Test labs, simulator builders and engineering schools keep asking us for a compact six-axis Stewart motion platform, so let's build one. They'll bolt on a seat, a sensor rig or a test box: 100 kg in all, with its centre of mass up to 200 mm above the plate. I want 90 mm of heave at 200 mm/s or better. From mid-height it should do ±80 mm sideways in both directions, ±12° of roll and pitch and ±20° of yaw, one motion at a time. Peaks of 0.5 g upward and sideways together must be fine, repeated through a whole shift. If the power fails, the load stays where it is.

At its lowest, the top may be 600 mm off the floor at most, and the machine has to stand inside a 900 mm circle. Keep it under 75 kg so that a small hoist can place it. Customers' fixtures use six M8 threads on a 284 mm circle and eight M6 on a 200 mm circle, turned 15° from each other. The floor has M8 anchors, three at 213 mm and three at 312 mm from the middle, alternating every 60°. The electronics go in a separate cabinet on 220 V single phase, with 2.4 kW for motors, to IEC 60204-1. It lives indoors, in workshop dust.

We'd make about 50 a year, as a middle-priced product. We're a machine shop with a welding bay: no money for moulds or casting tools, one die at the most, and two fitters with hand tools. A customer's technician should be able to take off one worn leg without dismantling the rest.

# The design

**Six legs, and how far each must run**

The lower joints stand in three pairs, 285 mm out and 104 mm apart. The upper ones are 182 mm out and 97 mm apart, with the pairs turned by 60°. With the pairs in line, a 433 mm leg would act on the platform in yaw at a lever of only about 10 mm. Turned, the lever is 72 mm.

A leg measures 433 mm between joint centres when retracted and 533 mm extended. Its ends are 172 mm apart in plan, so its height goes from √(433² − 172²) = 397 mm to 504 mm: 107 mm of heave. From mid-height, 80 mm sideways uses strokes from 28 to 84 mm, 20° of yaw uses 33 to 77 mm, and 12° of tilt uses 15 to 86 mm. A stroke of 100 mm therefore covers the brief. A 150 mm stroke would give more travel, but I estimate that this layout turns singular once the legs differ by about 125 mm.

**Folding the drive to stay low**

A motor in line with the screw needs no belt. But it would replace the 43 mm belt housing with a 113 mm motor and its 30 mm shaft, making the leg 100 mm longer. The top would then stand at 627 mm, over the 600 mm limit. So the motor lies beside the barrel, 70 mm from the screw, and the top stands at 520 mm.

**Thrust from 400 W**

The supply allows six 400 W servos of 1.27 N·m rated and 3.8 N·m peak torque at 3,000 rpm. A 16 mm ball screw with 5 mm lead gives 2π × 0.85 × 1.27 / 0.005 = about 1,350 N rated, 4,000 N peak and 250 mm/s. A 10 mm lead would halve the rated thrust to 675 N. I estimate that a leg stands under up to 765 N with the payload in the worst place, so the finer lead wins.

With 0.5 g upward and sideways at once, I estimate 1,970 N on a leg and 2,400 N at its drive, including the turning parts. I estimate that a spring-applied brake in each motor holds about 1,770 N when the power fails; the model doesn't give its torque, which the maker must confirm.

Two 22-tooth pulleys and a 250 mm HTD belt pass the torque at 1:1. Peak torque makes 3.8 / 0.0175 = 217 N of difference between the spans, so each is set to 110 N by a cam screw that pushes the motor out. Two 7201 B angular contact bearings, back to back, take the screw's thrust.

**Inside the cylinder**

The ball nut screws into an aluminium piston, which runs on two PTFE bands in a 40 mm bore. An acetal slider in a keyway stops it turning. The rod is a 30 mm chromed tube with a 20 mm bore, so the 16 mm screw passes up inside it. A bronze bush guides the rod, a wiper keeps dust out, and the breather has a filter.

A magnetic switch trips 1.5 mm beyond each end of the stroke. I expect the drive to stop a leg from full speed in another 2.3 mm, short of the rubber buffer at 5 mm.

**Joints that bend far enough**

Each leg needs three rotations at one end and two at the other. Ball joints would be compact, but common ones tilt only 15 to 25° each way, and I estimate that the worst mix of strokes bends a joint by about 50°. So each end has a universal joint on a bought needle-bearing cross, and the upper one also turns in a swivel.

The bosses under the lower joints lean 22° inward. At the lowest position this cuts the bend there from 23.5° to 11°. The upper seats lean 15°, which leaves 8.5°.

The swivel has two 25 × 42 × 9 mm angular contact bearings with 28.6 mm between load centres. For an estimated side force of 1,360 N at the cross, 39 mm from their middle, the nearer one carries 1,360 × (39 + 14.3) / 28.6 = 2.5 kN, against a static rating of about 5.15 kN.

The yokes are quenched and tempered 42CrMo4. I estimate 310 MPa in the blends of their ears, where mild steel would yield; this bar yields at 650 MPa.

**Made by a machine shop, 50 times a year**

Both plates are laser cut from 7.94 mm S235, which gives the M8 load threads about one diameter of length. Bosses and seats are turned from the same grade and welded on. The seats are bored and the bosses tapped after welding, so that heat can't spoil those faces.

The one die goes to the barrel. It needs 300 × 0.27 m = 81 m of section a year, with switch slots and screw channels that would be slow to mill. Its bore and keyway are then broached from end to end. Belt housings, covers and caps are milled from 6061, since 300 of each don't justify casting tools. Steel joint and rod pieces are turned, and their flats and forks milled. Motors, screws, belts, pulleys, bearings, crosses and seals are bought.

**Leads and earth**

Each motor's power and encoder leads pass through the 15 mm gap between motor and barrel and are clipped there, so the barrel takes the pull of the cabinet's leads. The cabinet's earth lead has its own stud on the base. A flexible 4 mm² lead, with slack loops at the joints, runs from a second stud up one leg to the top plate.

**Closing the linkage, and opening it again**

Universal joints and cylinders are finished on the bench. Each leg is screwed to its boss while it can still swing aside for the driver. The platform, with its upper joints on, then waits on a stand. Each leg in turn is swung under its joint and run out, and a threaded flange is turned down onto the rod's stud. The swivel lets that flange spin, so nothing needs clocking. A fixed upper fork couldn't turn like this.

For service the plate is propped and one flange is spun off. That leg is swung aside, its foot screws are taken out, and it comes away alone. On the leg that carries the earth lead, the lead is unclipped first.

**Against the brief**

- **Travel:** met; 107 mm of heave against 90 mm, and every listed motion stays within the stroke.
- **Heave speed:** met; 272 mm/s at the bottom and 264 mm/s at the top, at rated motor speed, against 200 mm/s.
- **Payload, 0.5 g peaks and holding without power:** within the ratings by estimate; to be tested. Holding is missed if a belt breaks.
- **A whole shift at 0.5 g:** about 1,030 N rms by estimate in single motions like those listed, within the rating; to be tested. Missed in the worst mix of fully extended and fully retracted legs: about 1,380 N against 1,350 N. The brief doesn't keep lasting duty out of that mix, so this stays open. A 4 mm lead would give about 1,690 N and still 211 mm/s of heave, but the load must be worked out anew with it. Otherwise the buyer must say whether the controller may ease the motion there; no answer is in, and the model has no such limit. Fatigue of yokes and welds, and the life of screws and bearings, must also be worked out.
- **Workshop dust:** wiper, sealed bearings and filtered breather are provided; to be tested.
- **Height:** met, 520 mm, which leaves 80 mm for the screws' own brakes.
- **Floor circle:** met at rest; the belt housings reach 383 mm from the middle, a 766 mm circle within the 900 mm allowed.
- **Mass:** estimated at 60 to 66 kg without the screws' own brakes; to be weighed.
- **Fixture threads and floor anchors:** met; six M8 on 284 mm and eight M6 on 200 mm, turned 15°, and 9 mm holes for the M8 anchors at 213 and 312 mm, alternating every 60°.
- **2.4 kW for motors:** met at rated power, 6 × 400 W; short peaks can draw more. All six at peak torque and full speed would give 6 × 1.2 = 7.2 kW, so the drives must be set to hold their sum to 2.4 kW; that setting isn't in the model yet.
- **IEC 60204-1:** earthing and leads are laid out for it; to be tested.
- **Tooling:** met, with one extrusion die; the broaches for bore and keyway aren't costed.
- **Leg exchange:** possible as described; to be tried with hand tools.
- **Price:** not costed; the two fitters' hours for 50 a year must be worked out too.

There are other weak spots. The brakes hold through the belts, so a leg whose belt breaks can run down. Before release, each screw therefore needs a spring-applied brake of its own, which a sensor closes when the belt fails; how far the leg drops first, and what height this costs, must be worked out. The model still lacks these brakes and their sensors. At peak torque the slack span of the belt keeps only 110 − 108.5 = 1.5 N, so its tension must be set with care. The staked joints can't be repaired, and a worn one is changed whole. The grease port meets the piston's hole only at 66 mm of stroke. Closing the linkage is tight and must be tried on the first machine.

design.py (build123d, millimetres) builds the pieces and their assembly, and ends with product, the parts list, where each made piece names the folder of its shop programs. Its other words: bodies: what moves as one, the first standing still; joins: how the copies of a body hold; joints: a tree, each at 0 in the pose drawn; stops: copies that meet at the end of a range; loops: pins that close a linkage; couples: gears, screws, belts and cables; cables: drawn only; order: each copy with the way it comes from, and how far; show: about six seconds of the product at work; carries: the load of its use; yearly: how many are made in a year; spec: the ratings, loads, sizes and flows of such a product; drives: what moves each axis; tools: tool points with their payload; unit: two parts of one bought reducer or screw. Part 1 of 3:

FILE: design.py
"""Six-axis Stewart motion platform with six folded servo cylinders."""

import math

from build123d import *


# ---------------------------------------------------------------- general
LEAD_IN = 0.5  # chamfer on bores, spigots and shaft ends
PLAY = 0.04  # comes off a spigot that locates
PRESS = 0.02  # comes off a hole that grips a bought dowel (m6) or needle cup
THREAD_SPARE = 1  # a thread runs so far past the ring that clamps bearings in it
SEAL_GRIP, LIP_GRIP = 0.2, 0.6  # a seal is so much over its seat and under its shaft
DRILL_POINT = 118
PITCH = {3: 0.5, 4: 0.7, 5: 0.8, 6: 1.0, 8: 1.25}  # ISO coarse
CLEARANCE = {3: 3.4, 4: 4.5, 5: 5.5}
COUNTERBORE = {3: 6.0, 4: 7.5, 5: 9.0}
DOWEL_D, DOWEL_L, DOWEL_HOLE = 4, 8, 4.5
DOWEL_DRILL, DOWEL_DRILLED = 3.9, 5
DOWEL_SLIP, DOWEL_LOOSE = 4.03, 4.2  # reamed in the cover; drilled in pieces that are then welded

# ---------------------------------------------------------------- plates
PLATE_T = 7.94  # 5/16 inch stock
BASE_LONG_EDGE, BASE_SHORT_EDGE = 246, 360  # from the middle
BASE_CORNER_R, BASE_OPENING = 20, 230
ANCHOR_D, ANCHOR_INNER_R, ANCHOR_OUTER_R = 9, 213, 312  # for M8 anchors
TOP_ACROSS_CORNERS, TOP_CORNER_R, TOP_OPENING = 550, 10, 55
LOAD_HOLES = [(8, 142, 6, 30), (6, 100, 8, 15)]  # thread, radius, count, first angle
BASE_EARTH, TOP_EARTH = (-72, 349), (-95, 165)  # behind a rear boss; under the plate, beside that leg's seat
EARTH_STUD_L, EARTH_FOOT_D, EARTH_FOOT_T, EARTH_TAB_T, EARTH_TAB_L, EARTH_CRIMP = 12, 10, 1, 1, 15, (6, 6)
EARTH_LEAD_D, EARTH_CLIP_FROM_STUD, EARTH_CLIPS_AT, SLOT_NUT = 4, 26, (100, 335), (8, 6, 2.8)
CLIP_W, CLIP_T, CLIP_WALL, CLIP_REACH, CLIP_GRIP, CLIP_TAP, CLIP_DRILLED = 7, 2, 1, 8, 0.4, 5, 5.8  # screw-down ties on the leads

# ---------------------------------------------------------------- places of the joints
PAIR_ANGLES = (0, 120, 240)
LOWER_OUT, LOWER_APART, LOWER_HEIGHT = 285, 104, 60
UPPER_OUT, UPPER_APART = 182, 97
BOSS_D, BOSS_LEAN, BOSS_CLOCK, BOSS_DOWELS = 50, 22, 38, 30
BEAD_LEG, BEAD_CROWN = 5, 0.7  # the fillet weld round each boss
SEAT_D, SEAT_LEAN, SEAT_L, SEAT_DOWELS = 54, 15, 30, 46
SEAT_AT, SEAT_NOSE_D, SEAT_NOSE_L = 27, 48, 5  # the seat's mouth, from the cross; its ring is the tapered nose
# The controller keeps each leg within 0 to STROKE. A limit switch trips just beyond each end, and the drive then stops the leg from full
# speed in 2.3 mm, short of the buffer ring. The buffers keep the legs 15 mm short of the first singular pose.
STROKE, SWITCH_TRIP, OVERTRAVEL = 100, 1.5, 5

# ---------------------------------------------------------------- universal joint
YOKE_FLANGE_D, YOKE_FLANGE_T, YOKE_D = 50, 4, 44
YOKE_H = 26  # back face to the middle of the cross
EAR_SPAN, EAR_GAP, EAR_W, EAR_ROOT_R, EAR_END_R = 41, 28, 21, 8, 10
YOKE_NECK_D, YOKE_NECK_H, YOKE_BELLY_H, YOKE_BELLY_R, EAR_TIP_R = 38, 6, 15, 20, 6
YOKE_ROOT_D, YOKE_ROOT_R, YOKE_WAIST_R, EAR_SIDE_R = 37, 2.5, 5, 0.762  # blends at the roots of the ears; the last is the cutter's 0.03 inch
EAR_LEAD_IN = 1.5  # inside each ear's tip, where the cross swings in
YOKE_PILOT_D, YOKE_PILOT_H, YOKE_BOLT_CIRCLE = 16, 2.5, 42
PILOT_TAPER = 30  # a side: it leads the yoke in; the flanges seat on their faces
# Cross kit 15 x 38: a forged cross and four matched cups, each with a full set of needles (static rating about 6 kN,
# three times its share of the peak thrust), a thrust disc and a lip seal, greased for life.
CUP_D, KIT_SPAN = 15, 38
TRUNNION_D, CROSS_SPAN, TRUNNION_EDGE = 9, 33, 0.8
SEAL_LAND_D, SEAL_LAND_SPAN, CROSS_HUB_D, CROSS_HUB_T, CROSS_HUB_EDGE, GREASE_WELL = 10.5, 20, 12, 12, 2, (3, 6)
CUP_AT, CUP_SEAL_D, CUP_SEAL_T, CUP_PLAY = 8.5, 13, 2, 0.03
# Both cups of a yoke are pressed in at once until their thrust discs bear, and staked there. The four lugs of a cup
# shear at 3.2 kN; along a trunnion the rated load gives 1,140 N at most.
STAKES, STAKE_W, STAKE_REACH, STAKE_T, STAKE_DENT = 4, 5, 1, 0.8, 1.3

# ---------------------------------------------------------------- swivel
# Two 7905 A5 back to back on spacers: their load centres lie 28.6 mm apart, and the middle between them 39 mm from the cross. The worst side
# force of a leg, 1,360 N, puts 2.5 kN on the nearer one, whose static rating is 5.15 kN: a safety of 2.0, and its 1,130 N of thrust leaves it so.
SWIVEL_BEARING, SWIVEL_BEARING_AT, SWIVEL_SPACER_L = (25, 42, 9), 1, 4  # inside the seat's mouth
STEM_HUB_W, STEM_HUB_T, STEM_SHOULDER_D, STEM_SHOULDER_R = 33, 5, 30, 1
STEM_TAP, STEM_DRILLED = 10, 13
STEM_CAP_T, STEM_CAP_RIM, STEM_CAP_CROWN, STEM_CAP_SINK = 4, 2.5, 16, 11.2
SEAT_SHOULDER_D, SEAT_RING_BORE = 38, 39
RING_BOLT_CIRCLE, RING_SCREW_SEAT, RING_TAP, RING_DRILLED = 48, 2.5, 7, 9
FINE_PITCH = 1.0
CLAMP_GAP = 0.3  # a shaft or seat ends so far short of the cap or ring that clamps its bearings

# ---------------------------------------------------------------- belt housing
HOUSING_W, HOUSING_BACK, HOUSING_FRONT, HOUSING_H, HOUSING_CORNER = 62, 30, 102, 35, 1
COVER_T, COVER_SINK = 8, 4.2
BELT_CENTRES = 70
# The cam screw pushes the motor out until each span of the belt has 110 N (300 Hz when plucked); the motor is then screwed down.
# The peak torque asks 217 N between the spans, so neither goes slack; the motor's shaft is rated for 245 N.
BELT_SET = 0.75  # the motor slides so far each way
CAM_THREAD, CAM_SHANK_L, CAM_HEAD_D, CAM_HEAD_H, CAM_THROW, CAM_LIFT = 6, 9, 10, 6, 1, 1
MOTOR_SLOT_W = 50.1  # the motor's 50 h7 pilot slides in it
POCKET_W, POCKET_DEPTH, TIE_SEAT = 42, 26, 31
COVER_SCREW_SPAN, COVER_TAP, COVER_DRILLED = 52, 10, 13
COVER_SCREWS_AT, COVER_DOWELS_AT = (-25, 28, 96), (45, 55)  # screws clear of the yoke; uneven dowels, so the cover fits one way only
MOTOR_TAP, MOTOR_DRILLED, MOTOR_RECESS = 10.5, 14, 3.5

# ---------------------------------------------------------------- belt drive: HTD 5M on bought pulleys
BELT_PITCH, BELT_W, BELT_BACK, TEETH = 5, 15, 1.7, 22
PULLEY_D = round(TEETH * BELT_PITCH / math.pi - 1.14, 1)
TOOTH_GAP_W, TOOTH_GAP_DEPTH, TOOTH_TIP_R = 3.3, 2.2, 0.45  # hobbed to ISO 13050 H5M; arcs for its curve
PULLEY_FACE, PULLEY_FLANGE_D, PULLEY_FLANGE_T, PULLEY_HUB_D = 17, 39, 1.5, 26
MOTOR_HUB_L, SCREW_HUB_L, PULLEY_RECESS_D, PULLEY_RECESS = 6.5, 3.5, 14, 4.5
SHIM_T, SHIM_LAP = 1.5, 1  # the screw pulley is clamped against the bearing nut through a steel shim, centred on the thread's end
END_WASHER, PULLEY_CLAMP_GAP = (4.3, 12, 1.6), 0.8
MOTOR_KEY, SCREW_KEY = (5, 3.0, 2.3, 16), (3, 1.8, 1.4, 12)  # DIN 6885: width, depth in shaft and hub, length

# ---------------------------------------------------------------- servo motor, 60 mm frame
MOTOR_W, MOTOR_L, MOTOR_SHIELD_T, MOTOR_EAR_T, ENCODER_L = 60, 113, 10, 7, 24
MOTOR_BOLT_CIRCLE, MOTOR_PILOT_D, MOTOR_PILOT_H = 70, 50, 3
MOTOR_SHAFT_D, MOTOR_SHAFT_L, MOTOR_FLUTE_R = 14, 30, 5.5
ENCODER_OUTLET, POWER_OUTLET = (6, 99), (-5, 70)  # across and up the outer face
OUTLET_W, OUTLET_H, OUTLET_SCREWS = 21, 6, 15
BELL_SCREW = (26.5, -16.5)  # one of four, a quarter turn apart
POWER_LEAD_D, ENCODER_LEAD_D, SWITCH_LEAD_D = 6, 4.5, 2.4
POWER_BOOT_L, POWER_PLUG = 14, (14, 10, 18)
ENCODER_HOOD, ENCODER_PLUG = (20, 17, 32), (15, 14, 13)
SWITCH_SOCKET, SWITCH_SOCKET_Y = (10, 18, 12), 16

# ---------------------------------------------------------------- barrel and caps
BARREL_W, BARREL_L, BARREL_CORNER_R, BARREL_BORE = 50, 270, 6, 40  # H8, sized in one pass from end to end
BARREL_LEAD_IN = 0.8  # takes the wear bands in
TIE_SQUARE, TIE_TAP, TIE_CHANNEL_D = 38, 16, 4.3
SLOT_SPAN, SLOT_MOUTH, SLOT_LIP, SLOT_W, SLOT_DEPTH = 21, 4.5, 1.4, 6.2, 4.6
LINE_SPAN, LINE_W, LINE_DEPTH = 32, 1.2, 0.6
KEYWAY_W, KEYWAY_REACH = 6.2, 22.5  # broached; the acetal slider runs free in it when warm too
BREATHER_AT, BREATHER_THREAD, BREATHER_D, GREASE_AT = 22, 12, 16, 135
LEAD_CLIP_AT, LEAD_CLIP_SPAN = 36, 5  # holds both motor leads, between barrel and motor
GREASE_THREAD, GREASE_PLUG_L, GREASE_COLLAR_D, GREASE_COLLAR_T = 5, 4, 8, 1.2  # in line with the piston's hole at 66 mm of stroke
CAP_CORNER_R = 4
REAR_SPIGOT_D, FRONT_SPIGOT_D = BARREL_BORE - PLAY, BARREL_BORE - 2 * PLAY  # the pressed bush swells the front one by 0.04
REAR_CAP_T, FRONT_CAP_T, FRONT_CAP_SINK = 12, 8, 5
REAR_SPIGOT_L, REAR_PILOT_D, REAR_PILOT_H, REAR_SHOULDER_D = 20, 40, 2, 27
# Buffers of 90 Shore A, met only if a leg coasts past its switch: each takes the 2.5 J of the turning parts at full speed in 2.3 mm, with 2.5 kN,
# and has room for 3.1 mm. A drive that pushes on at its peak raises that to 7 kN: half the static thrust rating of the ball nut and of a 7201 B.
STOP_RING_D, STOP_RING_BORE, STOP_RING_T = 38, 31, 10
HOME_RING_D, HOME_RING_BORE, REAR_LIP_BORE, REAR_LIP_T = 30, 20, 18, 3
FRONT_SPIGOT_L = 26
BUSH_D, BUSH_L, BUSH_PRESS, ROD_PASSAGE_D = 34, 28, 0.07, 31
WIPER_D, WIPER_T = 37, 4  # sealing ring SD 30 x 37 x 4
SWITCH_L, SWITCH_SCREW_AT = 24, 20

# ---------------------------------------------------------------- ball screw and its bearings
SCREW_D, SCREW_LEAD, SCREW_END_D, SCREW_NUT_THREAD_L = 16, 5, 10, 12
SCREW_BEARING, BEARING_AT = (12, 32, 10), 7  # 7201 B, back to back; above the rear cap's face
RETAINER_THREAD, RETAINER_THREAD_L, RETAINER_T = 35, 7, 8.5  # M35 x 1
SEAL_D, SEAL_T, RETAINER_PINS, SPANNER_PIN_D, SPANNER_PIN_DEPTH = 24, 3, 28.5, 2.5, 3
SPACER_D, SPACER_L, THIN_NUT_T = 18, 8, 6
LOCK_NUT_W, LOCK_NUT_D, LOCK_NUT_T, LOCK_NOSE_D, LOCK_NOSE_L, LOCK_SCREW_AT = 19, 25, 8, 17, 1.5, 3  # RN12
NUT_D, NUT_L, NOSE_THREAD, NOSE_L, ROD_PITCH = 32, 42, 26, 12, 1.5  # nose M26 x 1.5
NUT_TAIL, NUT_FLATS, NUT_FLATS_L, NUT_OIL_AT = 12, 30, 11, 34  # the tail stands out of the piston, for a spanner
TIP_BUSH_D, TIP_BUSH_L, TIP_MARGIN = 19.7, 10, 3.5
TIP_PLAY, TIP_FLOAT = 0.1, 0.3  # the bush runs free on its journal; the end screw clamps steel on steel

# ---------------------------------------------------------------- piston and rod
PISTON_D, PISTON_THREAD_L, GROOVE_D = 39, 16, 36.9
PISTON_FLATS, PISTON_FLATS_AT, PISTON_FLATS_L, PISTON_FLATS_R = 36, 54, 24, 5
BAND_D, BAND_W, BANDS_AT, MAGNET_W, MAGNET_AT = 39.9, 6, (11, 72), 4, 4
# A greased acetal slider holds the nut against turning: 0.7 MPa on its flank of 30 x 2.4 at the rated thrust, 2.1 at the peak; 0.18 MPa m/s at full speed.
GUIDE_KEY_W, GUIDE_KEY_L, GUIDE_KEY_H, GUIDE_KEY_AT, GUIDE_KEY_FLOOR, GUIDE_KEY_PRESS = 6, 36, 6.2, 51, 16, 0.05
PISTON_GREASE_D, PISTON_GREASE_AT, PISTON_LOCK_AT = 3, NUT_OIL_AT - NUT_TAIL, 36
GREASE_RING_D, KEY_GREASE_D = 34, 1.5  # the ring leads the grease round to the nut's oil hole, and by a fine hole into the keyway
ROD_D, ROD_SHOWN = 30, 32
ROD_PLAY = 0.1  # as ground: the chrome takes 0.03 of it, and pressing in the bush 0.03
ROD_BORE, ROD_SPIGOT_L, RELIEF_W = 20, 13.5, 3
ROD_END_H, ROD_END_FLATS = 10, 27
ROD_END_THREAD, ROD_END_PLUG_L, STUD_D, STUD_PITCH, STUD_L = 22, 16, 12, 1.25, 18  # M22 x 1.5, M12 x 1.25
ROD_FLANGE_T = 10

# ---------------------------------------------------------------- stations along a retracted leg, from its lower cross
Z_COVER = YOKE_H
Z_HOUSING = Z_COVER + COVER_T
Z_DECK = Z_HOUSING + HOUSING_H
Z_BARREL = Z_DECK + REAR_CAP_T
Z_FRONT_CAP = Z_BARREL + BARREL_L
Z_BEARINGS = Z_DECK + BEARING_AT
Z_HOME_RING = Z_BARREL + REAR_SPIGOT_L
Z_STOP_RING = Z_FRONT_CAP - FRONT_SPIGOT_L - STOP_RING_T
Z_NUT = Z_HOME_RING + STOP_RING_T + OVERTRAVEL
Z_PISTON = Z_NUT + NUT_TAIL
Z_ROD = Z_STOP_RING - OVERTRAVEL - STROKE
Z_ROD_TOP = Z_FRONT_CAP + FRONT_CAP_T + ROD_SHOWN
Z_ROD_FLANGE = Z_ROD_TOP + THIN_NUT_T
Z_BELT = Z_HOUSING + 8
Z_SCREW_PULLEY = Z_BELT - 0.5 - PULLEY_FLANGE_T - SCREW_HUB_L
Z_MOTOR_PULLEY = Z_BELT + BELT_W + 0.5 + PULLEY_FLANGE_T + MOTOR_HUB_L
Z_SCREW = Z_SCREW_PULLEY + PULLEY_RECESS + PULLEY_CLAMP_GAP
Z_TIP = Z_STOP_RING - ROD_SPIGOT_L + TIP_MARGIN
Z_TIP_END = Z_TIP + TIP_BUSH_L + TIP_FLOAT
Z_LOCK_NUT = Z_BEARINGS - SPACER_L - LOCK_NUT_T
PISTON_L = Z_ROD - Z_PISTON
NUT_SEAT_L = NUT_L - NUT_TAIL
LEG_L = Z_ROD_FLANGE + ROD_FLANGE_T + YOKE_H
ROD_L = Z_ROD_TOP - ROD_END_H - Z_ROD
BOSS_L = (LOWER_HEIGHT - PLATE_T) / math.cos(math.radians(BOSS_LEAN)) - YOKE_H
PILOT_FOOT_D = round(YOKE_PILOT_D + 2 * YOKE_PILOT_H * math.tan(math.radians(PILOT_TAPER)), 2)
SWIVEL_ROWS = (SWIVEL_BEARING_AT, SWIVEL_BEARING_AT + SWIVEL_BEARING[2] + SWIVEL_SPACER_L)
SEAT_BORE_L = SWIVEL_ROWS[1] + SWIVEL_BEARING[2]
STEM_BACK = STEM_HUB_T - YOKE_FLANGE_T
STEM_SHOULDER_L = SEAT_AT + SWIVEL_BEARING_AT - YOKE_H
STEM_L = SEAT_AT + SEAT_BORE_L - CLAMP_GAP - YOKE_H

ON_FLOOR = (Align.CENTER, Align.CENTER, Align.MIN)
HANGING = (Align.CENTER, Align.CENTER, Align.MAX)


# ================================================================ patterns and sections
def circle_of(radius, count, first=0):
    turns = [math.radians(first + 360 * k / count) for k in range(count)]
    return [(radius * math.cos(t), radius * math.sin(t)) for t in turns]


ANCHORS = circle_of(ANCHOR_INNER_R, 3, -90) + circle_of(ANCHOR_OUTER_R, 3, 90)
YOKE_BOLTS = circle_of(YOKE_BOLT_CIRCLE / 2, 4, 45)
BOSS_BOLTS = circle_of(YOKE_BOLT_CIRCLE / 2, 4, 45 + BOSS_CLOCK)
RING_BOLTS = circle_of(RING_BOLT_CIRCLE / 2, 4, 45)
TIES = circle_of(TIE_SQUARE / math.sqrt(2), 4, 45)
MOTOR_EARS = circle_of(MOTOR_BOLT_CIRCLE / 2, 4, 45)
MOTOR_BOLTS = [(BELT_CENTRES + x, y) for x, y in MOTOR_EARS]
COVER_SCREWS = [(x, side * COVER_SCREW_SPAN / 2) for x in COVER_SCREWS_AT for side in (1, -1)]
COVER_DOWELS = [(x, side * COVER_SCREW_SPAN / 2) for x, side in zip(COVER_DOWELS_AT, (1, -1))]
CAM_SCREW = (BELT_CENTRES - MOTOR_W / 2 - CAM_HEAD_D / 2, CAM_THROW)  # at half its throw, against the motor's shield
SOCKET_AT = ((BARREL_W / 2 + BELT_CENTRES - MOTOR_W / 2) / 2, SWITCH_SOCKET_Y)  # on the deck, between barrel and motor
BOSS_FOOT = Plane.XY.offset(-BOSS_L).location * Rot(-BOSS_LEAN, 0, 0)  # lies on the base
SEAT_HEAD = Plane.XY.offset(SEAT_L).location * Rot(0, -SEAT_LEAN, 0)  # lies under the top plate


def contour(corners):
    """A turned outline with its chamfers cut. Corners are (diameter, z), (diameter, z, chamfer) or (diameter, z, "R", radius)."""
    points = []
    for k, (d, z, *size) in enumerate(corners):
        if len(size) != 1:
            points.append((d, z, *size))
            continue
        for other in (corners[k - 1], corners[(k + 1) % len(corners)]):
            run = math.hypot((other[0] - d) / 2, other[1] - z)
            points.append((d + (other[0] - d) * size[0] / run, z + (other[1] - z) * size[0] / run))
    return points


def half_section(corners):
    with BuildSketch(Plane.XZ) as section:
        Polygon(*[(d / 2, z) for d, z, *_ in contour(corners)], align=None)
        for d, z, _, radius in [corner for corner in corners if len(corner) == 4]:
            fillet(section.vertices().sort_by_distance((d / 2, z, 0))[0], radius)
    return section.sketch


def sleeve(bore, outside, length, edge=LEAD_IN):
    return [(bore, 0, edge), (outside, 0, edge), (outside, length, edge), (bore, length, edge)]


def yoke_pilot(z, way=1):
    return [(PILOT_FOOT_D - PLAY, z), (YOKE_PILOT_D - PLAY, z + way * YOKE_PILOT_H)]


def blind_hole(d, depth, core, drilled):
    """A tapped or reamed hole that goes down from z = 0, with the drill's deeper hole and point."""
    point = core / 2 / math.tan(math.radians(DRILL_POINT / 2))
    with BuildPart() as hole:
        step = [(d, -depth), (core, -depth)] if d > core else []
        revolve(half_section([(0, 0), (d, 0), *step, (core, -drilled), (0, -drilled - point)]), Axis.Z)
    return hole.part


def tapped_hole(d, depth, drilled):
    return blind_hole(d, depth, d - PITCH[d], drilled)


def dowel_hole(d=DOWEL_D - PRESS):
    return blind_hole(d, DOWEL_HOLE, DOWEL_DRILL, DOWEL_DRILLED)


def drilled_hole(d, depth):
    return blind_hole(d, depth, d, depth)


def core_of(thread, pitch):
    return thread - pitch


def relief_of(thread, pitch):
    return round(thread - 1.4 * pitch, 1)


# ================================================================ the six legs in space
class Leg:
    """The frames of one leg, retracted. Pairs stand at PAIR_ANGLES; side is 1 or -1."""

    def __init__(self, number, pair, side):
        self.number, self.side = number, side
        below, above = Rot(0, 0, pair), Rot(0, 0, pair - 60 * side)
        self.lower = (below * Pos(side * LOWER_APART / 2, LOWER_OUT, LOWER_HEIGHT)).position
        plan = (above * Pos(-side * UPPER_APART / 2, UPPER_OUT, LOWER_HEIGHT)).position
        self.upper = plan + Vector(0, 0, math.sqrt(LEG_L**2 - (plan - self.lower).length ** 2))
        self.along = (self.upper - self.lower).normalized()
        self.boss = Pos(self.lower) * below * Rot(BOSS_LEAN, 0, 0) * Pos(0, 0, -YOKE_H)
        self.boss_yoke = self.boss * Rot(0, 0, BOSS_CLOCK + 90 * (side < 0))
        self.seat = Pos(self.upper) * above * Rot(0, 0, 180 * (side < 0)) * Rot(0, SEAT_LEAN, 0) * Pos(0, 0, SEAT_AT)
        self.swivel = Plane(self.seat).z_dir
        self.boss_pin = Plane(self.boss_yoke).x_dir
        self.foot_pin = self.along.cross(self.boss_pin).normalized()
        self.rod_pin = Vector(0, 0, 1).cross(self.along).normalized()
        self.stem_pin = self.rod_pin.cross(self.swivel).normalized()
        self.frame = Plane(self.lower, self.foot_pin.cross(self.along), self.along).location
        self.foot_yoke = Plane(self.lower + self.along * YOKE_H, self.foot_pin, -self.along).location
        self.rod_yoke = Plane(self.upper - self.along * YOKE_H, self.rod_pin, self.along).location
        self.stem_yoke = Plane(self.upper + self.swivel * YOKE_H, self.stem_pin, -self.swivel).location
        self.crosses = [
            Plane(self.lower, self.boss_pin, self.boss_pin.cross(self.foot_pin)).location,
            Plane(self.upper, self.stem_pin, self.stem_pin.cross(self.rod_pin)).location,
        ]
        self.flange_yokes = [self.boss_yoke, self.foot_yoke, self.rod_yoke]
        self.boss_dowels = [self.boss * BOSS_FOOT * Pos(x, y) for x, y in circle_of(BOSS_DOWELS / 2, 2)]
        self.seat_dowels = [self.seat * SEAT_HEAD * Pos(x, y) for x, y in circle_of(SEAT_DOWELS / 2, 2, 90)]

    def at(self, z, x=0, y=0):
        return self.frame * Pos(x, y, z)


LEGS = [Leg(2 * k + n + 1, pair, side) for k, pair in enumerate(PAIR_ANGLES) for n, side in enumerate((1, -1))]
BASE_DOWELS = [(place.position.X, place.position.Y) for leg in LEGS for place in leg.boss_dowels]
TOP_DOWELS = [(place.position.X, place.position.Y) for leg in LEGS for place in leg.seat_dowels]
Z_TOP_PLATE = LEGS[0].seat_dowels[0].position.Z
FLIP = Rot(180, 0, 0)
ARMS = [Rot(0, 90, 0), Rot(0, -90, 0), Rot(-90, 0, 0), Rot(90, 0, 0)]  # z along +x, -x, +y, -y of a cross
EARTH_LEG = LEGS[1]  # carries the earth lead up its back
EARTHS = [Pos(*BASE_EARTH, PLATE_T) * Rot(0, 0, -90), Pos(*TOP_EARTH, Z_TOP_PLATE) * Rot(0, 180, 0)]  # the lead leaves each stud along y
SUPPLY_EARTH = Pos(-BASE_EARTH[0], BASE_EARTH[1], PLATE_T)  # the stud for the cabinet's earth lead, behind the other rear boss
PLATE_CLIPS = [stud * Pos(0, EARTH_CLIP_FROM_STUD) * Rot(0, 0, turn) * Pos(-CLIP_REACH, 0) for stud, turn in zip(EARTHS, (180, 0))]
BASE_CLIP, TOP_CLIP = ((clip.position.X, clip.position.Y) for clip in PLATE_CLIPS)


# ================================================================ plates, bosses and seats
def base_outline():
    with BuildSketch() as outline:
        RegularPolygon(BASE_LONG_EDGE, 3, major_radius=False, rotation=90)
        RegularPolygon(BASE_SHORT_EDGE, 3, major_radius=False, rotation=-90, mode=Mode.INTERSECT)
        fillet(outline.vertices(), BASE_CORNER_R)
    return outline.sketch


def make_base_plate():
    with BuildPart() as plate:
        extrude(base_outline(), PLATE_T)
        Hole(BASE_OPENING / 2)
        with Locations(*ANCHORS):
            Hole(ANCHOR_D / 2)
        with Locations(*[(x, y, PLATE_T) for x, y in BASE_DOWELS]):
            add(dowel_hole(), mode=Mode.SUBTRACT)
        with Locations((*BASE_CLIP, PLATE_T)):
            add(tapped_hole(3, CLIP_TAP, CLIP_DRILLED), mode=Mode.SUBTRACT)
    return plate.part


def top_outline():
    with BuildSketch() as outline:
        RegularPolygon(TOP_ACROSS_CORNERS / 2, 6)
        fillet(outline.vertices(), TOP_CORNER_R)
    return outline.sketch


def make_top_plate():
    with BuildPart() as plate:
        extrude(top_outline(), PLATE_T)
        Hole(TOP_OPENING / 2)
        for thread, radius, count, first in LOAD_HOLES:
            with PolarLocations(radius, count, first):
                Hole(thread / 2)
        with Locations(*[Pos(x, y) * FLIP for x, y in TOP_DOWELS]):
            add(dowel_hole(), mode=Mode.SUBTRACT)
        with Locations(Pos(*TOP_CLIP) * FLIP):
            add(tapped_hole(3, CLIP_TAP, CLIP_DRILLED), mode=Mode.SUBTRACT)
    return plate.part


BOSS_BLANK_L = math.ceil(BOSS_L + BOSS_D / 2 * math.tan(math.radians(BOSS_LEAN))) + 1
BOSS_TAP, BOSS_DRILLED = 8, 11
BOSS_SECTION = [
    (0, -BOSS_BLANK_L), (BOSS_D, -BOSS_BLANK_L), (BOSS_D, 0, LEAD_IN),
    *yoke_pilot(0), (0, YOKE_PILOT_H),
]


def make_lower_boss():
    with BuildPart() as boss:
        revolve(half_section(BOSS_SECTION), Axis.Z)
        split(bisect_by=Plane(BOSS_FOOT), keep=Keep.TOP)
        with Locations(*BOSS_BOLTS):
            add(tapped_hole(4, BOSS_TAP, BOSS_DRILLED), mode=Mode.SUBTRACT)
        with Locations(BOSS_FOOT * FLIP), Locations(*circle_of(BOSS_DOWELS / 2, 2)):
            add(drilled_hole(DOWEL_LOOSE, DOWEL_DRILLED), mode=Mode.SUBTRACT)
    return boss.part


def make_boss_bead():
    """Filler metal round the foot of a boss, which leans toward -y."""
    lean = math.radians(BOSS_LEAN)
    with BuildPart() as bead:
        for z, out in ((0, BEAD_LEG), (BEAD_LEG / 2, BEAD_LEG / 2 + BEAD_CROWN), (BEAD_LEG, 0.3)):
            with BuildSketch(Plane.XY.offset(z)), Locations((0, -z * math.tan(lean))):
                Ellipse(BOSS_D / 2 + out, BOSS_D / 2 / math.cos(lean) + out)
        loft()
        Cylinder(BOSS_D / 2, 2 * BOSS_D, rotation=(BOSS_LEAN, 0, 0), mode=Mode.SUBTRACT)
    return bead.part


SEAT_BLANK_L = math.ceil(SEAT_L + SEAT_D / 2 * math.tan(math.radians(SEAT_LEAN))) + 1
SEAT_SECTION = [
    (SWIVEL_BEARING[1], 0, LEAD_IN), (SEAT_D, 0), (SEAT_D, SEAT_BLANK_L), (SEAT_SHOULDER_D, SEAT_BLANK_L),
    (SEAT_SHOULDER_D, SEAT_BORE_L), (SWIVEL_BEARING[1], SEAT_BORE_L),
]


def make_upper_seat():
    with BuildPart() as seat:
        revolve(half_section(SEAT_SECTION), Axis.Z)
        split(bisect_by=Plane(SEAT_HEAD), keep=Keep.BOTTOM)
        with Locations(SEAT_HEAD), Locations(*circle_of(SEAT_DOWELS / 2, 2, 90)):
            add(drilled_hole(DOWEL_LOOSE, DOWEL_DRILLED), mode=Mode.SUBTRACT)
        with Locations(FLIP), Locations(*RING_BOLTS):
            add(tapped_hole(3, RING_TAP, RING_DRILLED), mode=Mode.SUBTRACT)
    return seat.part


# ================================================================ universal joint and swivel
# Both yokes are of quenched and tempered bar, which yields at 650 MPa or more. The worst load along a trunnion gives 220 MPa in their roots
# and 310 MPa in the blends there: a safety of 2.1.
EAR_TOP = YOKE_H + EAR_W / 2
TULIP = [(YOKE_D, YOKE_BELLY_H, "R", YOKE_BELLY_R), (YOKE_D, EAR_TOP, "R", EAR_TIP_R)]
FLANGE_YOKE_SECTION = [
    (PILOT_FOOT_D, 0, 0.3), (YOKE_FLANGE_D, 0, LEAD_IN), (YOKE_FLANGE_D, YOKE_FLANGE_T, LEAD_IN),
    (YOKE_ROOT_D, YOKE_FLANGE_T, "R", YOKE_ROOT_R), *TULIP, (YOKE_PILOT_D, EAR_TOP), (YOKE_PILOT_D, YOKE_PILOT_H),
]
EAR_FACES = [Pos(side * EAR_SPAN / 2, 0, YOKE_H) * Rot(0, side * 90, 0) for side in (1, -1)]
STEM_YOKE_SECTION = [
    (0, -STEM_L), (SWIVEL_BEARING[0], -STEM_L, LEAD_IN), (SWIVEL_BEARING[0], -STEM_SHOULDER_L), (STEM_SHOULDER_D, -STEM_SHOULDER_L),
    (STEM_SHOULDER_D, -STEM_BACK, "R", STEM_SHOULDER_R), (YOKE_NECK_D, -STEM_BACK, LEAD_IN),
    (YOKE_NECK_D, YOKE_NECK_H, "R", YOKE_WAIST_R), *TULIP, (0, EAR_TOP),
]


def fork_waste():
    """What is cut from a round yoke blank to leave two flat ears, with their cup bores along x."""
    bore = CUP_D - PRESS
    with BuildPart() as waste:
        with BuildSketch(Plane.YZ) as sides:
            with Locations((0, YOKE_FLANGE_T)):
                Rectangle(2 * YOKE_D, EAR_TOP, align=(Align.CENTER, Align.MIN))
            RectangleRounded(EAR_W, 2 * EAR_TOP, EAR_END_R, mode=Mode.SUBTRACT)
            fillet(sides.vertices().sort_by_distance((0, YOKE_FLANGE_T, 0))[:2], EAR_SIDE_R)
            with Locations((0, YOKE_H)):
                Circle(bore / 2)
        extrude(amount=YOKE_D, both=True)
        with BuildSketch(Plane.XZ):
            with Locations((0, YOKE_FLANGE_T)):
                RectangleRounded(EAR_GAP, 2 * EAR_TOP, EAR_ROOT_R, align=(Align.CENTER, Align.MIN))
            with Locations((0, EAR_TOP)):
                Trapezoid(EAR_GAP + 2 * EAR_LEAD_IN, EAR_LEAD_IN, 45, rotation=180, align=(Align.CENTER, Align.MIN))
        extrude(amount=EAR_W, both=True)
        with Locations((0, 0, YOKE_NECK_H)), PolarLocations(EAR_SPAN / 2, 2):
            Box(YOKE_D, YOKE_D, EAR_TOP, align=(Align.MIN, Align.CENTER, Align.MIN))
        with Locations(*EAR_FACES):
            Cone(bore / 2, bore / 2 + LEAD_IN, LEAD_IN, align=HANGING)
    return waste.part


def stake_marks(bore, start, length):
    """Round both cups: the lugs that hold them in, or the punch's dents."""
    with BuildPart() as marks:
        with BuildSketch(Plane.YZ.offset(start)), Locations((0, YOKE_H)):
            with PolarLocations(CUP_D / 2, STAKES, 45):
                Rectangle(CUP_D / 2, STAKE_W)
            Circle(CUP_D / 2 + STAKE_DENT, mode=Mode.INTERSECT)
            Circle(bore / 2, mode=Mode.SUBTRACT)
        extrude(amount=length)
        mirror(about=Plane.YZ)
    return marks.part


def stake_lugs():
    return stake_marks(CUP_D - 2 * STAKE_REACH, KIT_SPAN / 2, STAKE_T)


def stake_dents():
    return stake_marks(CUP_D - 2 * STAKE_REACH, KIT_SPAN / 2 + STAKE_T, YOKE_D)


def make_flange_yoke(staked=True):
    with BuildPart() as yoke:
        revolve(half_section(FLANGE_YOKE_SECTION), Axis.Z)
        add(fork_waste(), mode=Mode.SUBTRACT)
        if staked:
            add(stake_lugs())
            add(stake_dents(), mode=Mode.SUBTRACT)
        with Locations(*YOKE_BOLTS):
            Hole(CLEARANCE[4] / 2)
    return yoke.part


def make_stem_yoke(staked=True):
    with BuildPart() as yoke:
        revolve(half_section(STEM_YOKE_SECTION), Axis.Z)
        add(fork_waste(), mode=Mode.SUBTRACT)
        if staked:
            add(stake_lugs())
            add(stake_dents(), mode=Mode.SUBTRACT)
        Box(2 * YOKE_D, STEM_HUB_W, 4 * EAR_TOP, mode=Mode.INTERSECT)
        with Locations(Pos(0, 0, -STEM_L) * FLIP):
            add(tapped_hole(5, STEM_TAP, STEM_DRILLED), mode=Mode.SUBTRACT)
    return yoke.part


RING_SPIGOT_D, RING_SPIGOT_L = SWIVEL_BEARING[1] - 2 * PLAY, SWIVEL_BEARING_AT + CLAMP_GAP
SEAT_RING_SECTION = [
    (SEAT_RING_BORE, -SEAT_NOSE_L, 1), (SEAT_NOSE_D, -SEAT_NOSE_L), (SEAT_D, -RING_SCREW_SEAT), (SEAT_D, 0),
    (RING_SPIGOT_D, 0), (RING_SPIGOT_D, RING_SPIGOT_L, 0.3), (SEAT_RING_BORE, RING_SPIGOT_L),
]


def make_seat_ring():
    """The seat's nose. Its spigot clamps the outer rings; the screws' heads lie in notches"""
    with BuildPart() as ring:
        revolve(half_section(SEAT_RING_SECTION), Axis.Z)
        with Locations(Pos(0, 0, -SEAT_NOSE_L) * FLIP), Locations(*RING_BOLTS):
            Hole(CLEARANCE[3] / 2)
        with BuildSketch(Plane.XY.offset(-RING_SCREW_SEAT)), PolarLocations(RING_BOLT_CIRCLE / 2 + COUNTERBORE[3] / 2, len(RING_BOLTS), 45):
            SlotCenterToCenter(COUNTERBORE[3], COUNTERBORE[3])
        extrude(amount=-SEAT_NOSE_L, mode=Mode.SUBTRACT)
    return ring.part


# The two spacers of a swivel are ground together, to one length within 0.003 mm, so that the bearings keep the preload they were matched for.
INNER_SPACER_SECTION = sleeve(SWIVEL_BEARING[0] + PLAY, STEM_SHOULDER_D, SWIVEL_SPACER_L, 0.3)
OUTER_SPACER_SECTION = sleeve(SEAT_SHOULDER_D - 1, RING_SPIGOT_D, SWIVEL_SPACER_L, 0.3)


def make_inner_spacer():
    with BuildPart() as spacer:
        revolve(half_section(INNER_SPACER_SECTION), Axis.Z)
    return spacer.part


def make_outer_spacer():
    with BuildPart() as spacer:
        revolve(half_section(OUTER_SPACER_SECTION), Axis.Z)
    return spacer.part


STEM_CAP_SECTION = [
    (CLEARANCE[5], 0), (STEM_SHOULDER_D, 0, LEAD_IN), (STEM_SHOULDER_D, STEM_CAP_RIM), (STEM_CAP_CROWN, STEM_CAP_T),
    (STEM_CAP_SINK, STEM_CAP_T), (CLEARANCE[5], STEM_CAP_T - (STEM_CAP_SINK - CLEARANCE[5]) / 2),
]


def make_stem_cap():
    with BuildPart() as cap:
        revolve(half_section(STEM_CAP_SECTION), Axis.Z)
    return cap.part


# ================================================================ belt housing
def housing_outline():
    with BuildSketch() as outline:
        with Locations((-HOUSING_BACK, 0)):
            RectangleRounded(HOUSING_BACK + HOUSING_FRONT, HOUSING_W, HOUSING_CORNER, align=(Align.MIN, Align.CENTER))
    return outline.sketch


def belt_pocket():
    with BuildSketch() as pocket:
        with Locations((BELT_CENTRES / 2, 0)):
            SlotCenterToCenter(BELT_CENTRES, POCKET_W)
    return pocket.sketch


def make_belt_housing():
    with BuildPart() as housing:
        extrude(housing_outline(), HOUSING_H)
        extrude(belt_pocket(), POCKET_DEPTH, mode=Mode.SUBTRACT)
        with Locations((0, 0, HOUSING_H), (BELT_CENTRES, 0, HOUSING_H)):
            Hole(REAR_PILOT_D / 2)
        with BuildSketch(Plane.XY.offset(HOUSING_H)), Locations((BELT_CENTRES, 0)):
            SlotCenterToCenter(2 * BELT_SET, MOTOR_SLOT_W)
        extrude(amount=-MOTOR_RECESS, mode=Mode.SUBTRACT)
        chamfer(housing.faces().sort_by(Axis.Z)[-1].inner_wires().edges(), LEAD_IN)
        with Locations(*[Pos(x, y) * FLIP for x, y in TIES]):
            CounterBoreHole(CLEARANCE[5] / 2, COUNTERBORE[5] / 2, TIE_SEAT)
        for thread, place in ((4, SOCKET_AT), (CAM_THREAD, CAM_SCREW)):
            with Locations((*place, HOUSING_H)):
                Hole(thread / 2, HOUSING_H - POCKET_DEPTH)
        with Locations(*[(x, y, HOUSING_H) for x, y in MOTOR_BOLTS]):
            add(tapped_hole(5, MOTOR_TAP, MOTOR_DRILLED), mode=Mode.SUBTRACT)
        with Locations(*[Pos(x, y) * FLIP for x, y in COVER_SCREWS]):
            add(tapped_hole(4, COVER_TAP, COVER_DRILLED), mode=Mode.SUBTRACT)
        with Locations(*[Pos(x, y) * FLIP for x, y in COVER_DOWELS]):
            add(dowel_hole(), mode=Mode.SUBTRACT)
    return housing.part


def make_housing_cover():
    with BuildPart() as cover:
        extrude(housing_outline(), COVER_T)
        revolve(half_section([(0, 0), *yoke_pilot(0, -1), (0, -YOKE_PILOT_H)]), Axis.Z)
        with Locations(*YOKE_BOLTS):
            Hole(4 / 2)
        with Locations(*[Pos(x, y) * FLIP for x, y in COVER_SCREWS]):
            CounterBoreHole(CLEARANCE[4] / 2, COUNTERBORE[4] / 2, COVER_SINK)
        with Locations(*[(x, y, COVER_T) for x, y in COVER_DOWELS]):
            add(dowel_hole(DOWEL_SLIP), mode=Mode.SUBTRACT)
    return cover.part


# ================================================================ barrel and caps
def barrel_section(stock=0):
    """Extruded: two switch slots in three faces, two fine lines in the port face; bore and keyway with stock on their walls."""
    with BuildSketch() as section:
        RectangleRounded(BARREL_W, BARREL_W, BARREL_CORNER_R)
        Circle(BARREL_BORE / 2 - stock, mode=Mode.SUBTRACT)
        Rectangle(KEYWAY_W - 2 * stock, KEYWAY_REACH - stock, align=(Align.CENTER, Align.MAX), mode=Mode.SUBTRACT)
        with Locations(*TIES):
            Circle(TIE_CHANNEL_D / 2, mode=Mode.SUBTRACT)
        with PolarLocations(BARREL_W / 2, 3, 180, 270), Locations((0, SLOT_SPAN / 2), (0, -SLOT_SPAN / 2)):
            Rectangle(SLOT_DEPTH, SLOT_MOUTH, align=(Align.MAX, Align.CENTER), mode=Mode.SUBTRACT)
            with Locations((-SLOT_LIP, 0)):
                Rectangle(SLOT_DEPTH - SLOT_LIP, SLOT_W, align=(Align.MAX, Align.CENTER), mode=Mode.SUBTRACT)
        with Locations((LINE_SPAN / 2, BARREL_W / 2), (-LINE_SPAN / 2, BARREL_W / 2)):
            Rectangle(LINE_W, 2 * LINE_DEPTH, mode=Mode.SUBTRACT)
    return section.sketch


def make_barrel():
    with BuildPart() as barrel:
        extrude(barrel_section(), BARREL_L)
        with Locations(FLIP, Pos(0, 0, BARREL_L)):
            Cone(BARREL_BORE / 2, BARREL_BORE / 2 + BARREL_LEAD_IN, BARREL_LEAD_IN, align=HANGING, mode=Mode.SUBTRACT)
            with Locations(*TIES):
                Hole(5 / 2, TIE_TAP)
        for thread, height in ((BREATHER_THREAD, BREATHER_AT), (GREASE_THREAD, GREASE_AT)):
            with Locations(Plane((0, BARREL_W / 2, height), z_dir=(0, 1, 0))):
                Hole(thread / 2, BARREL_W / 4)
        with Locations(Plane((BARREL_W / 2, 0, LEAD_CLIP_AT), z_dir=(1, 0, 0))):
            Hole(3 / 2, BARREL_W / 4)
    return barrel.part


def cap_outline():
    with BuildSketch() as outline:
        RectangleRounded(BARREL_W, BARREL_W, CAP_CORNER_R)
    return outline.sketch


REAR_CAP_H = REAR_CAP_T + REAR_SPIGOT_L
REAR_BORE_END = BEARING_AT + 2 * SCREW_BEARING[2]
REAR_THREAD_END = RETAINER_THREAD_L - REAR_PILOT_H + THREAD_SPARE
REAR_CORE_END = BEARING_AT + 0.5
REAR_CAP_BORE = [
    (0, -REAR_PILOT_H), (RETAINER_THREAD, -REAR_PILOT_H), (RETAINER_THREAD, REAR_THREAD_END), (core_of(RETAINER_THREAD, FINE_PITCH), REAR_THREAD_END),
    (core_of(RETAINER_THREAD, FINE_PITCH), REAR_CORE_END), (SCREW_BEARING[1], REAR_CORE_END + LEAD_IN), (SCREW_BEARING[1], REAR_BORE_END),
    (REAR_SHOULDER_D, REAR_BORE_END), (REAR_SHOULDER_D, REAR_CAP_H - REAR_LIP_T), (REAR_LIP_BORE, REAR_CAP_H - REAR_LIP_T),
    (REAR_LIP_BORE, REAR_CAP_H), (0, REAR_CAP_H),
]


def make_rear_cap():
    with BuildPart() as cap:
        extrude(cap_outline(), REAR_CAP_T)
        Cylinder(REAR_SPIGOT_D / 2, REAR_CAP_H, align=ON_FLOOR)
        Cylinder((REAR_PILOT_D - PLAY) / 2, REAR_PILOT_H, align=HANGING)
        rims = cap.edges().filter_by(GeomType.CIRCLE).sort_by(Axis.Z)
        chamfer([rims[0], rims[-1]], LEAD_IN)
        revolve(half_section(REAR_CAP_BORE), Axis.Z, mode=Mode.SUBTRACT)
        with Locations(*TIES):
            Hole(CLEARANCE[5] / 2)
    return cap.part


FRONT_CAP_BORE = [
    (0, -FRONT_SPIGOT_L), (BUSH_D + 2 * LEAD_IN, -FRONT_SPIGOT_L), (BUSH_D, LEAD_IN - FRONT_SPIGOT_L), (BUSH_D, BUSH_L - FRONT_SPIGOT_L),
    (ROD_PASSAGE_D, BUSH_L - FRONT_SPIGOT_L), (ROD_PASSAGE_D, FRONT_CAP_T - WIPER_T), (WIPER_D, FRONT_CAP_T - WIPER_T),
    (WIPER_D, FRONT_CAP_T - LEAD_IN), (WIPER_D + 2 * LEAD_IN, FRONT_CAP_T), (0, FRONT_CAP_T),
]


def make_front_cap():
    with BuildPart() as cap:
        extrude(cap_outline(), FRONT_CAP_T)
        Cylinder(FRONT_SPIGOT_D / 2, FRONT_SPIGOT_L, align=HANGING)
        chamfer(cap.edges().sort_by(Axis.Z)[0], LEAD_IN)
        revolve(half_section(FRONT_CAP_BORE), Axis.Z, mode=Mode.SUBTRACT)
        with Locations(*[(x, y, FRONT_CAP_T) for x, y in TIES]):
            CounterBoreHole(CLEARANCE[5] / 2, COUNTERBORE[5] / 2, FRONT_CAP_SINK)
    return cap.part


ROD_BUSH_SECTION = sleeve(ROD_D, BUSH_D + BUSH_PRESS, BUSH_L)


def make_rod_bush():
    with BuildPart() as bush:
        revolve(half_section(ROD_BUSH_SECTION), Axis.Z)
    return bush.part


def make_stop_ring():
    with BuildPart() as ring:
        Cylinder(STOP_RING_D / 2, STOP_RING_T, align=ON_FLOOR)
        Hole(STOP_RING_BORE / 2)
    return ring.part


def make_home_ring():
    with BuildPart() as ring:
        Cylinder(HOME_RING_D / 2, STOP_RING_T, align=ON_FLOOR)
        Hole(HOME_RING_BORE / 2)
    return ring.part


RETAINER_NOSE_D = SCREW_BEARING[1] - 0.2
RETAINER_SEAL_SEAT = 4.5
RETAINER_SECTION = [
    (SEAL_D, 0, LEAD_IN), (RETAINER_THREAD, 0, LEAD_IN), (RETAINER_THREAD, RETAINER_THREAD_L - 1), (RETAINER_NOSE_D, RETAINER_THREAD_L + 0.1),
    (RETAINER_NOSE_D, RETAINER_T), (REAR_SHOULDER_D, RETAINER_T), (REAR_SHOULDER_D, RETAINER_T - 1),
    (SEAL_D - 3, RETAINER_T - 1), (SEAL_D - 3, RETAINER_SEAL_SEAT), (SEAL_D, RETAINER_SEAL_SEAT),
]


def make_bearing_retainer():
    with BuildPart() as retainer:
        revolve(half_section(RETAINER_SECTION), Axis.Z)
        with Locations(FLIP), PolarLocations(RETAINER_PINS / 2, 2):
            Hole(SPANNER_PIN_D / 2, SPANNER_PIN_DEPTH)
    return retainer.part


SPACER_SECTION = sleeve(SCREW_BEARING[0], SPACER_D, SPACER_L, 0.3)


def make_spacer():
    with BuildPart() as spacer:
        revolve(half_section(SPACER_SECTION), Axis.Z)
    return spacer.part


TIP_BUSH_SECTION = sleeve(SCREW_END_D, TIP_BUSH_D, TIP_BUSH_L)


def make_tip_bush():
    with BuildPart() as bush:
        revolve(half_section(TIP_BUSH_SECTION), Axis.Z)
    return bush.part


# ================================================================ piston and rod
PISTON_GROOVES = [(BANDS_AT[0], BAND_W), (MAGNET_AT, MAGNET_W), (BANDS_AT[1], BAND_W)]
GREASE_RING = (PISTON_GREASE_AT - 2, PISTON_GREASE_AT + 2)
PISTON_CORE = core_of(NOSE_THREAD, ROD_PITCH)

PISTON_SECTION = [
    (NUT_D, 0, LEAD_IN), (PISTON_D, 0, LEAD_IN), (PISTON_D, PISTON_L, LEAD_IN), (NOSE_THREAD, PISTON_L),
    (NOSE_THREAD, PISTON_L - PISTON_THREAD_L), (PISTON_CORE, PISTON_L - PISTON_THREAD_L),
    (PISTON_CORE, NUT_SEAT_L + PISTON_THREAD_L), (NOSE_THREAD, NUT_SEAT_L + PISTON_THREAD_L), (NOSE_THREAD, NUT_SEAT_L), (NUT_D, NUT_SEAT_L),
]
GUIDE_KEY_SEAT = Plane((0, -GUIDE_KEY_FLOOR, GUIDE_KEY_AT), (0, 0, 1), (0, -1, 0))


def make_piston():
    with BuildPart() as piston:
        revolve(half_section(PISTON_SECTION), Axis.Z)
        for z, width in PISTON_GROOVES:
            revolve(half_section([(GROOVE_D, z), (BARREL_BORE, z), (BARREL_BORE, z + width), (GROOVE_D, z + width)]), Axis.Z, mode=Mode.SUBTRACT)
        with Locations((0, 0, PISTON_GREASE_AT)):
            Cylinder(GREASE_RING_D / 2, GREASE_RING[1] - GREASE_RING[0], mode=Mode.SUBTRACT)
        with BuildSketch(GUIDE_KEY_SEAT):
            SlotOverall(GUIDE_KEY_L, GUIDE_KEY_W)
        extrude(amount=GUIDE_KEY_H, mode=Mode.SUBTRACT)
        with BuildSketch(Plane.XZ), Locations((0, PISTON_FLATS_AT)), PolarLocations(PISTON_FLATS / 2, 2):
            RectangleRounded(PISTON_D, PISTON_FLATS_L, PISTON_FLATS_R, align=(Align.MIN, Align.CENTER))
        extrude(amount=PISTON_D, both=True, mode=Mode.SUBTRACT)
        for d, height in ((PISTON_GREASE_D, PISTON_GREASE_AT), (4, PISTON_LOCK_AT)):
            with Locations(Plane((0, PISTON_D / 2, height), z_dir=(0, 1, 0))):
                Hole(d / 2, PISTON_D / 2)
        with Locations(Plane((0, -PISTON_D / 2, PISTON_GREASE_AT), z_dir=(0, -1, 0))):
            Hole(KEY_GREASE_D / 2, PISTON_D / 2)
    return piston.part


def guide_key_outline():
    with BuildSketch() as outline:
        SlotOverall(GUIDE_KEY_L + GUIDE_KEY_PRESS, GUIDE_KEY_W + GUIDE_KEY_PRESS)
    return outline.sketch


def make_guide_key():
    with BuildPart() as key:
        extrude(guide_key_outline(), GUIDE_KEY_H)
    return key.part


ROD_THREAD_DEPTH, ROD_CORE_DEPTH = ROD_END_PLUG_L + 2, ROD_END_PLUG_L + 5
ROD_SECTION = [
    (ROD_BORE, -ROD_SPIGOT_L, LEAD_IN), (NOSE_THREAD, -ROD_SPIGOT_L, 1), (NOSE_THREAD, -RELIEF_W),
    (relief_of(NOSE_THREAD, ROD_PITCH), -RELIEF_W), (relief_of(NOSE_THREAD, ROD_PITCH), 0), (ROD_D - ROD_PLAY, 0, 0.3), (ROD_D - ROD_PLAY, ROD_L, 0.3),
    (ROD_END_THREAD, ROD_L), (ROD_END_THREAD, ROD_L - ROD_THREAD_DEPTH), (core_of(ROD_END_THREAD, ROD_PITCH), ROD_L - ROD_THREAD_DEPTH),
    (core_of(ROD_END_THREAD, ROD_PITCH), ROD_L - ROD_CORE_DEPTH), (ROD_BORE, ROD_L - ROD_CORE_DEPTH),
]


def make_rod():
    with BuildPart() as rod:
        revolve(half_section(ROD_SECTION), Axis.Z)
    return rod.part


STUD_RELIEF_W = 2
ROD_END_SECTION = [
    (0, -ROD_END_PLUG_L), (ROD_END_THREAD, -ROD_END_PLUG_L, 1), (ROD_END_THREAD, -RELIEF_W), (relief_of(ROD_END_THREAD, ROD_PITCH), -RELIEF_W),
    (relief_of(ROD_END_THREAD, ROD_PITCH), 0), (ROD_D - ROD_PLAY, 0, 0.3), (ROD_D - ROD_PLAY, ROD_END_H, LEAD_IN),
    (relief_of(STUD_D, STUD_PITCH), ROD_END_H), (relief_of(STUD_D, STUD_PITCH), ROD_END_H + STUD_RELIEF_W),
    (STUD_D, ROD_END_H + STUD_RELIEF_W), (STUD_D, ROD_END_H + STUD_L, 1), (0, ROD_END_H + STUD_L),
]
ROD_END_FLAT_FROM = 1


def make_rod_end():
    with BuildPart() as end:
        revolve(half_section(ROD_END_SECTION), Axis.Z)
        with Locations((0, 0, ROD_END_FLAT_FROM)), PolarLocations(ROD_END_FLATS / 2, 2, 90):
            Box(ROD_D, ROD_D, ROD_END_H, align=(Align.MIN, Align.CENTER, Align.MIN), mode=Mode.SUBTRACT)
    return end.part


ROD_FLANGE_SECTION = [
    (STUD_D, 0, LEAD_IN), (YOKE_FLANGE_D, 0, LEAD_IN), (YOKE_FLANGE_D, ROD_FLANGE_T, LEAD_IN),
    *yoke_pilot(ROD_FLANGE_T), (STUD_D, ROD_FLANGE_T + YOKE_PILOT_H),
]


def make_rod_flange():
    with BuildPart() as flange:
        revolve(half_section(ROD_FLANGE_SECTION), Axis.Z)
        with Locations(*YOKE_BOLTS):
            Hole(4 / 2)
    return flange.part


# ================================================================ bought: motor
def motor_outline(corner):
    """The square frame, its corners fluted to let a key reach the mounting screws."""
    with BuildSketch() as outline:
        Rectangle(MOTOR_W, MOTOR_W)
        chamfer(outline.vertices(), corner)
        with Locations(*MOTOR_EARS):
            Circle(MOTOR_FLUTE_R, mode=Mode.SUBTRACT)
    return outline.sketch


MOTOR_ROTOR = [(30, 18, 62), (36, 72, 76), (28, 98, 100)]  # diameter, from, to: magnets, brake disc, encoder disc
MOTOR_BODY_L = MOTOR_L - ENCODER_L
MOTOR_TRIM_SCREWS = [Rot(0, 0, 90 * k) * Pos(*BELL_SCREW, MOTOR_BODY_L) for k in range(4)] + [
    Pos(MOTOR_W / 2 + OUTLET_H, y + across * OUTLET_SCREWS / 2, z + up * OUTLET_SCREWS / 2) * Rot(0, 90, 0)
    for (y, z), rows in ((ENCODER_OUTLET, (1, -1)), (POWER_OUTLET, (-1,))) for up in rows for across in (1, -1)
]


def make_motor_shield():
    with BuildPart() as shield:
        with BuildSketch():
            RectangleRounded(MOTOR_W, MOTOR_W, 3)
        extrude(amount=MOTOR_EAR_T)
        extrude(motor_outline(9), MOTOR_SHIELD_T)
        Cylinder((MOTOR_PILOT_D - PLAY) / 2, MOTOR_PILOT_H, align=HANGING)
        Hole((MOTOR_SHAFT_D + 0.06) / 2)
        with Locations(*MOTOR_EARS):
            Hole(CLEARANCE[5] / 2)
    return shield.part


def make_motor_case():
    with BuildPart() as case:
        with BuildSketch(Plane.XY.offset(MOTOR_SHIELD_T)):
            add(motor_outline(12))
        extrude(amount=MOTOR_BODY_L - MOTOR_SHIELD_T)
        with BuildSketch(Plane.XY.offset(MOTOR_BODY_L)):
            add(motor_outline(12))
            Rectangle(MOTOR_W - 1, MOTOR_W - 1, mode=Mode.INTERSECT)
            with PolarLocations(0, 4), Locations(BELL_SCREW):
                Circle(4, mode=Mode.SUBTRACT)
        extrude(amount=ENCODER_L)
        for y, z in (ENCODER_OUTLET, POWER_OUTLET):
            with BuildSketch(Plane((MOTOR_W / 2 - 6, y, z), (0, 1, 0), (1, 0, 0))):
                RectangleRounded(OUTLET_W, OUTLET_W, 3)
            extrude(amount=OUTLET_H + 6)
        with Locations(*MOTOR_TRIM_SCREWS):
            Hole(2.5 / 2, 3)
        with Locations((0, 0, MOTOR_SHIELD_T)):
            Cylinder((MOTOR_SHAFT_D + 0.06) / 2, MOTOR_ROTOR[-1][2] - MOTOR_SHIELD_T, align=ON_FLOOR, mode=Mode.SUBTRACT)
        for d, start, end in MOTOR_ROTOR:
            with Locations((0, 0, start - 0.3)):
                Cylinder(d / 2 + 0.5, end - start + 0.6, align=ON_FLOOR, mode=Mode.SUBTRACT)
    return case.part


def make_motor_trim_screw():
    with BuildPart() as screw:
        revolve(half_section([(0, -3), (2.5, -3), (2.5, 0), (4.4, 0), (4.4, 1.6, 0.6), (0, 1.6)]), Axis.Z)
        with Locations((0, 0, 1.6)), PolarLocations(0, 2, 0, 180):
            Box(2.4, 0.5, 0.9, align=HANGING, mode=Mode.SUBTRACT)
    return screw.part


def make_plug_body(size, columns, rows):
    """A keyed housing with a latch on one side and a grid of contact cavities."""
    width, depth, length = size
    with BuildPart() as plug:
        Box(*size, align=ON_FLOOR)
        with Locations((0, depth / 2, length / 2)):
            Box(4, 4, length * 0.6)
        with Locations((0, 0, length)), GridLocations(4.2, 4.2, columns, rows):
            Hole(1.6, length / 2)
    return plug.part


def make_switch_socket():
    """Joins both switch leads to one keyed M8 socket, which looks out past the barrel's port face."""
    with BuildPart() as socket:
        Box(*SWITCH_SOCKET, align=ON_FLOOR)
        Hole(CLEARANCE[4] / 2)
        with BuildSketch(Plane((0, SWITCH_SOCKET[1] / 2, SWITCH_SOCKET[2] / 2), z_dir=(0, 1, 0))):
            Circle(4)
            Circle(3, mode=Mode.SUBTRACT)
        extrude(amount=8)
    return socket.part


def make_plug_boot():
    with BuildPart() as boot:
        with BuildSketch():
            RectangleRounded(7, 7, 3)
        with BuildSketch(Plane.XY.offset(POWER_BOOT_L)):
            RectangleRounded(POWER_PLUG[0], POWER_PLUG[1], 2)
        loft()
    return boot.part


def make_plug_hood():
    width, depth, length = ENCODER_HOOD
    with BuildPart() as hood:
        with BuildSketch(Plane.XY.offset(8)):
            RectangleRounded(width, depth, 2)
        extrude(amount=length - 8)
        Cylinder(5, 8, align=ON_FLOOR)
        with Locations((0, 0, 1)):
            Box(width - 2, 6, 5, align=ON_FLOOR)
    return hood.part


Z_MOTOR_KEY = Z_BELT + BELT_W / 2 + 1
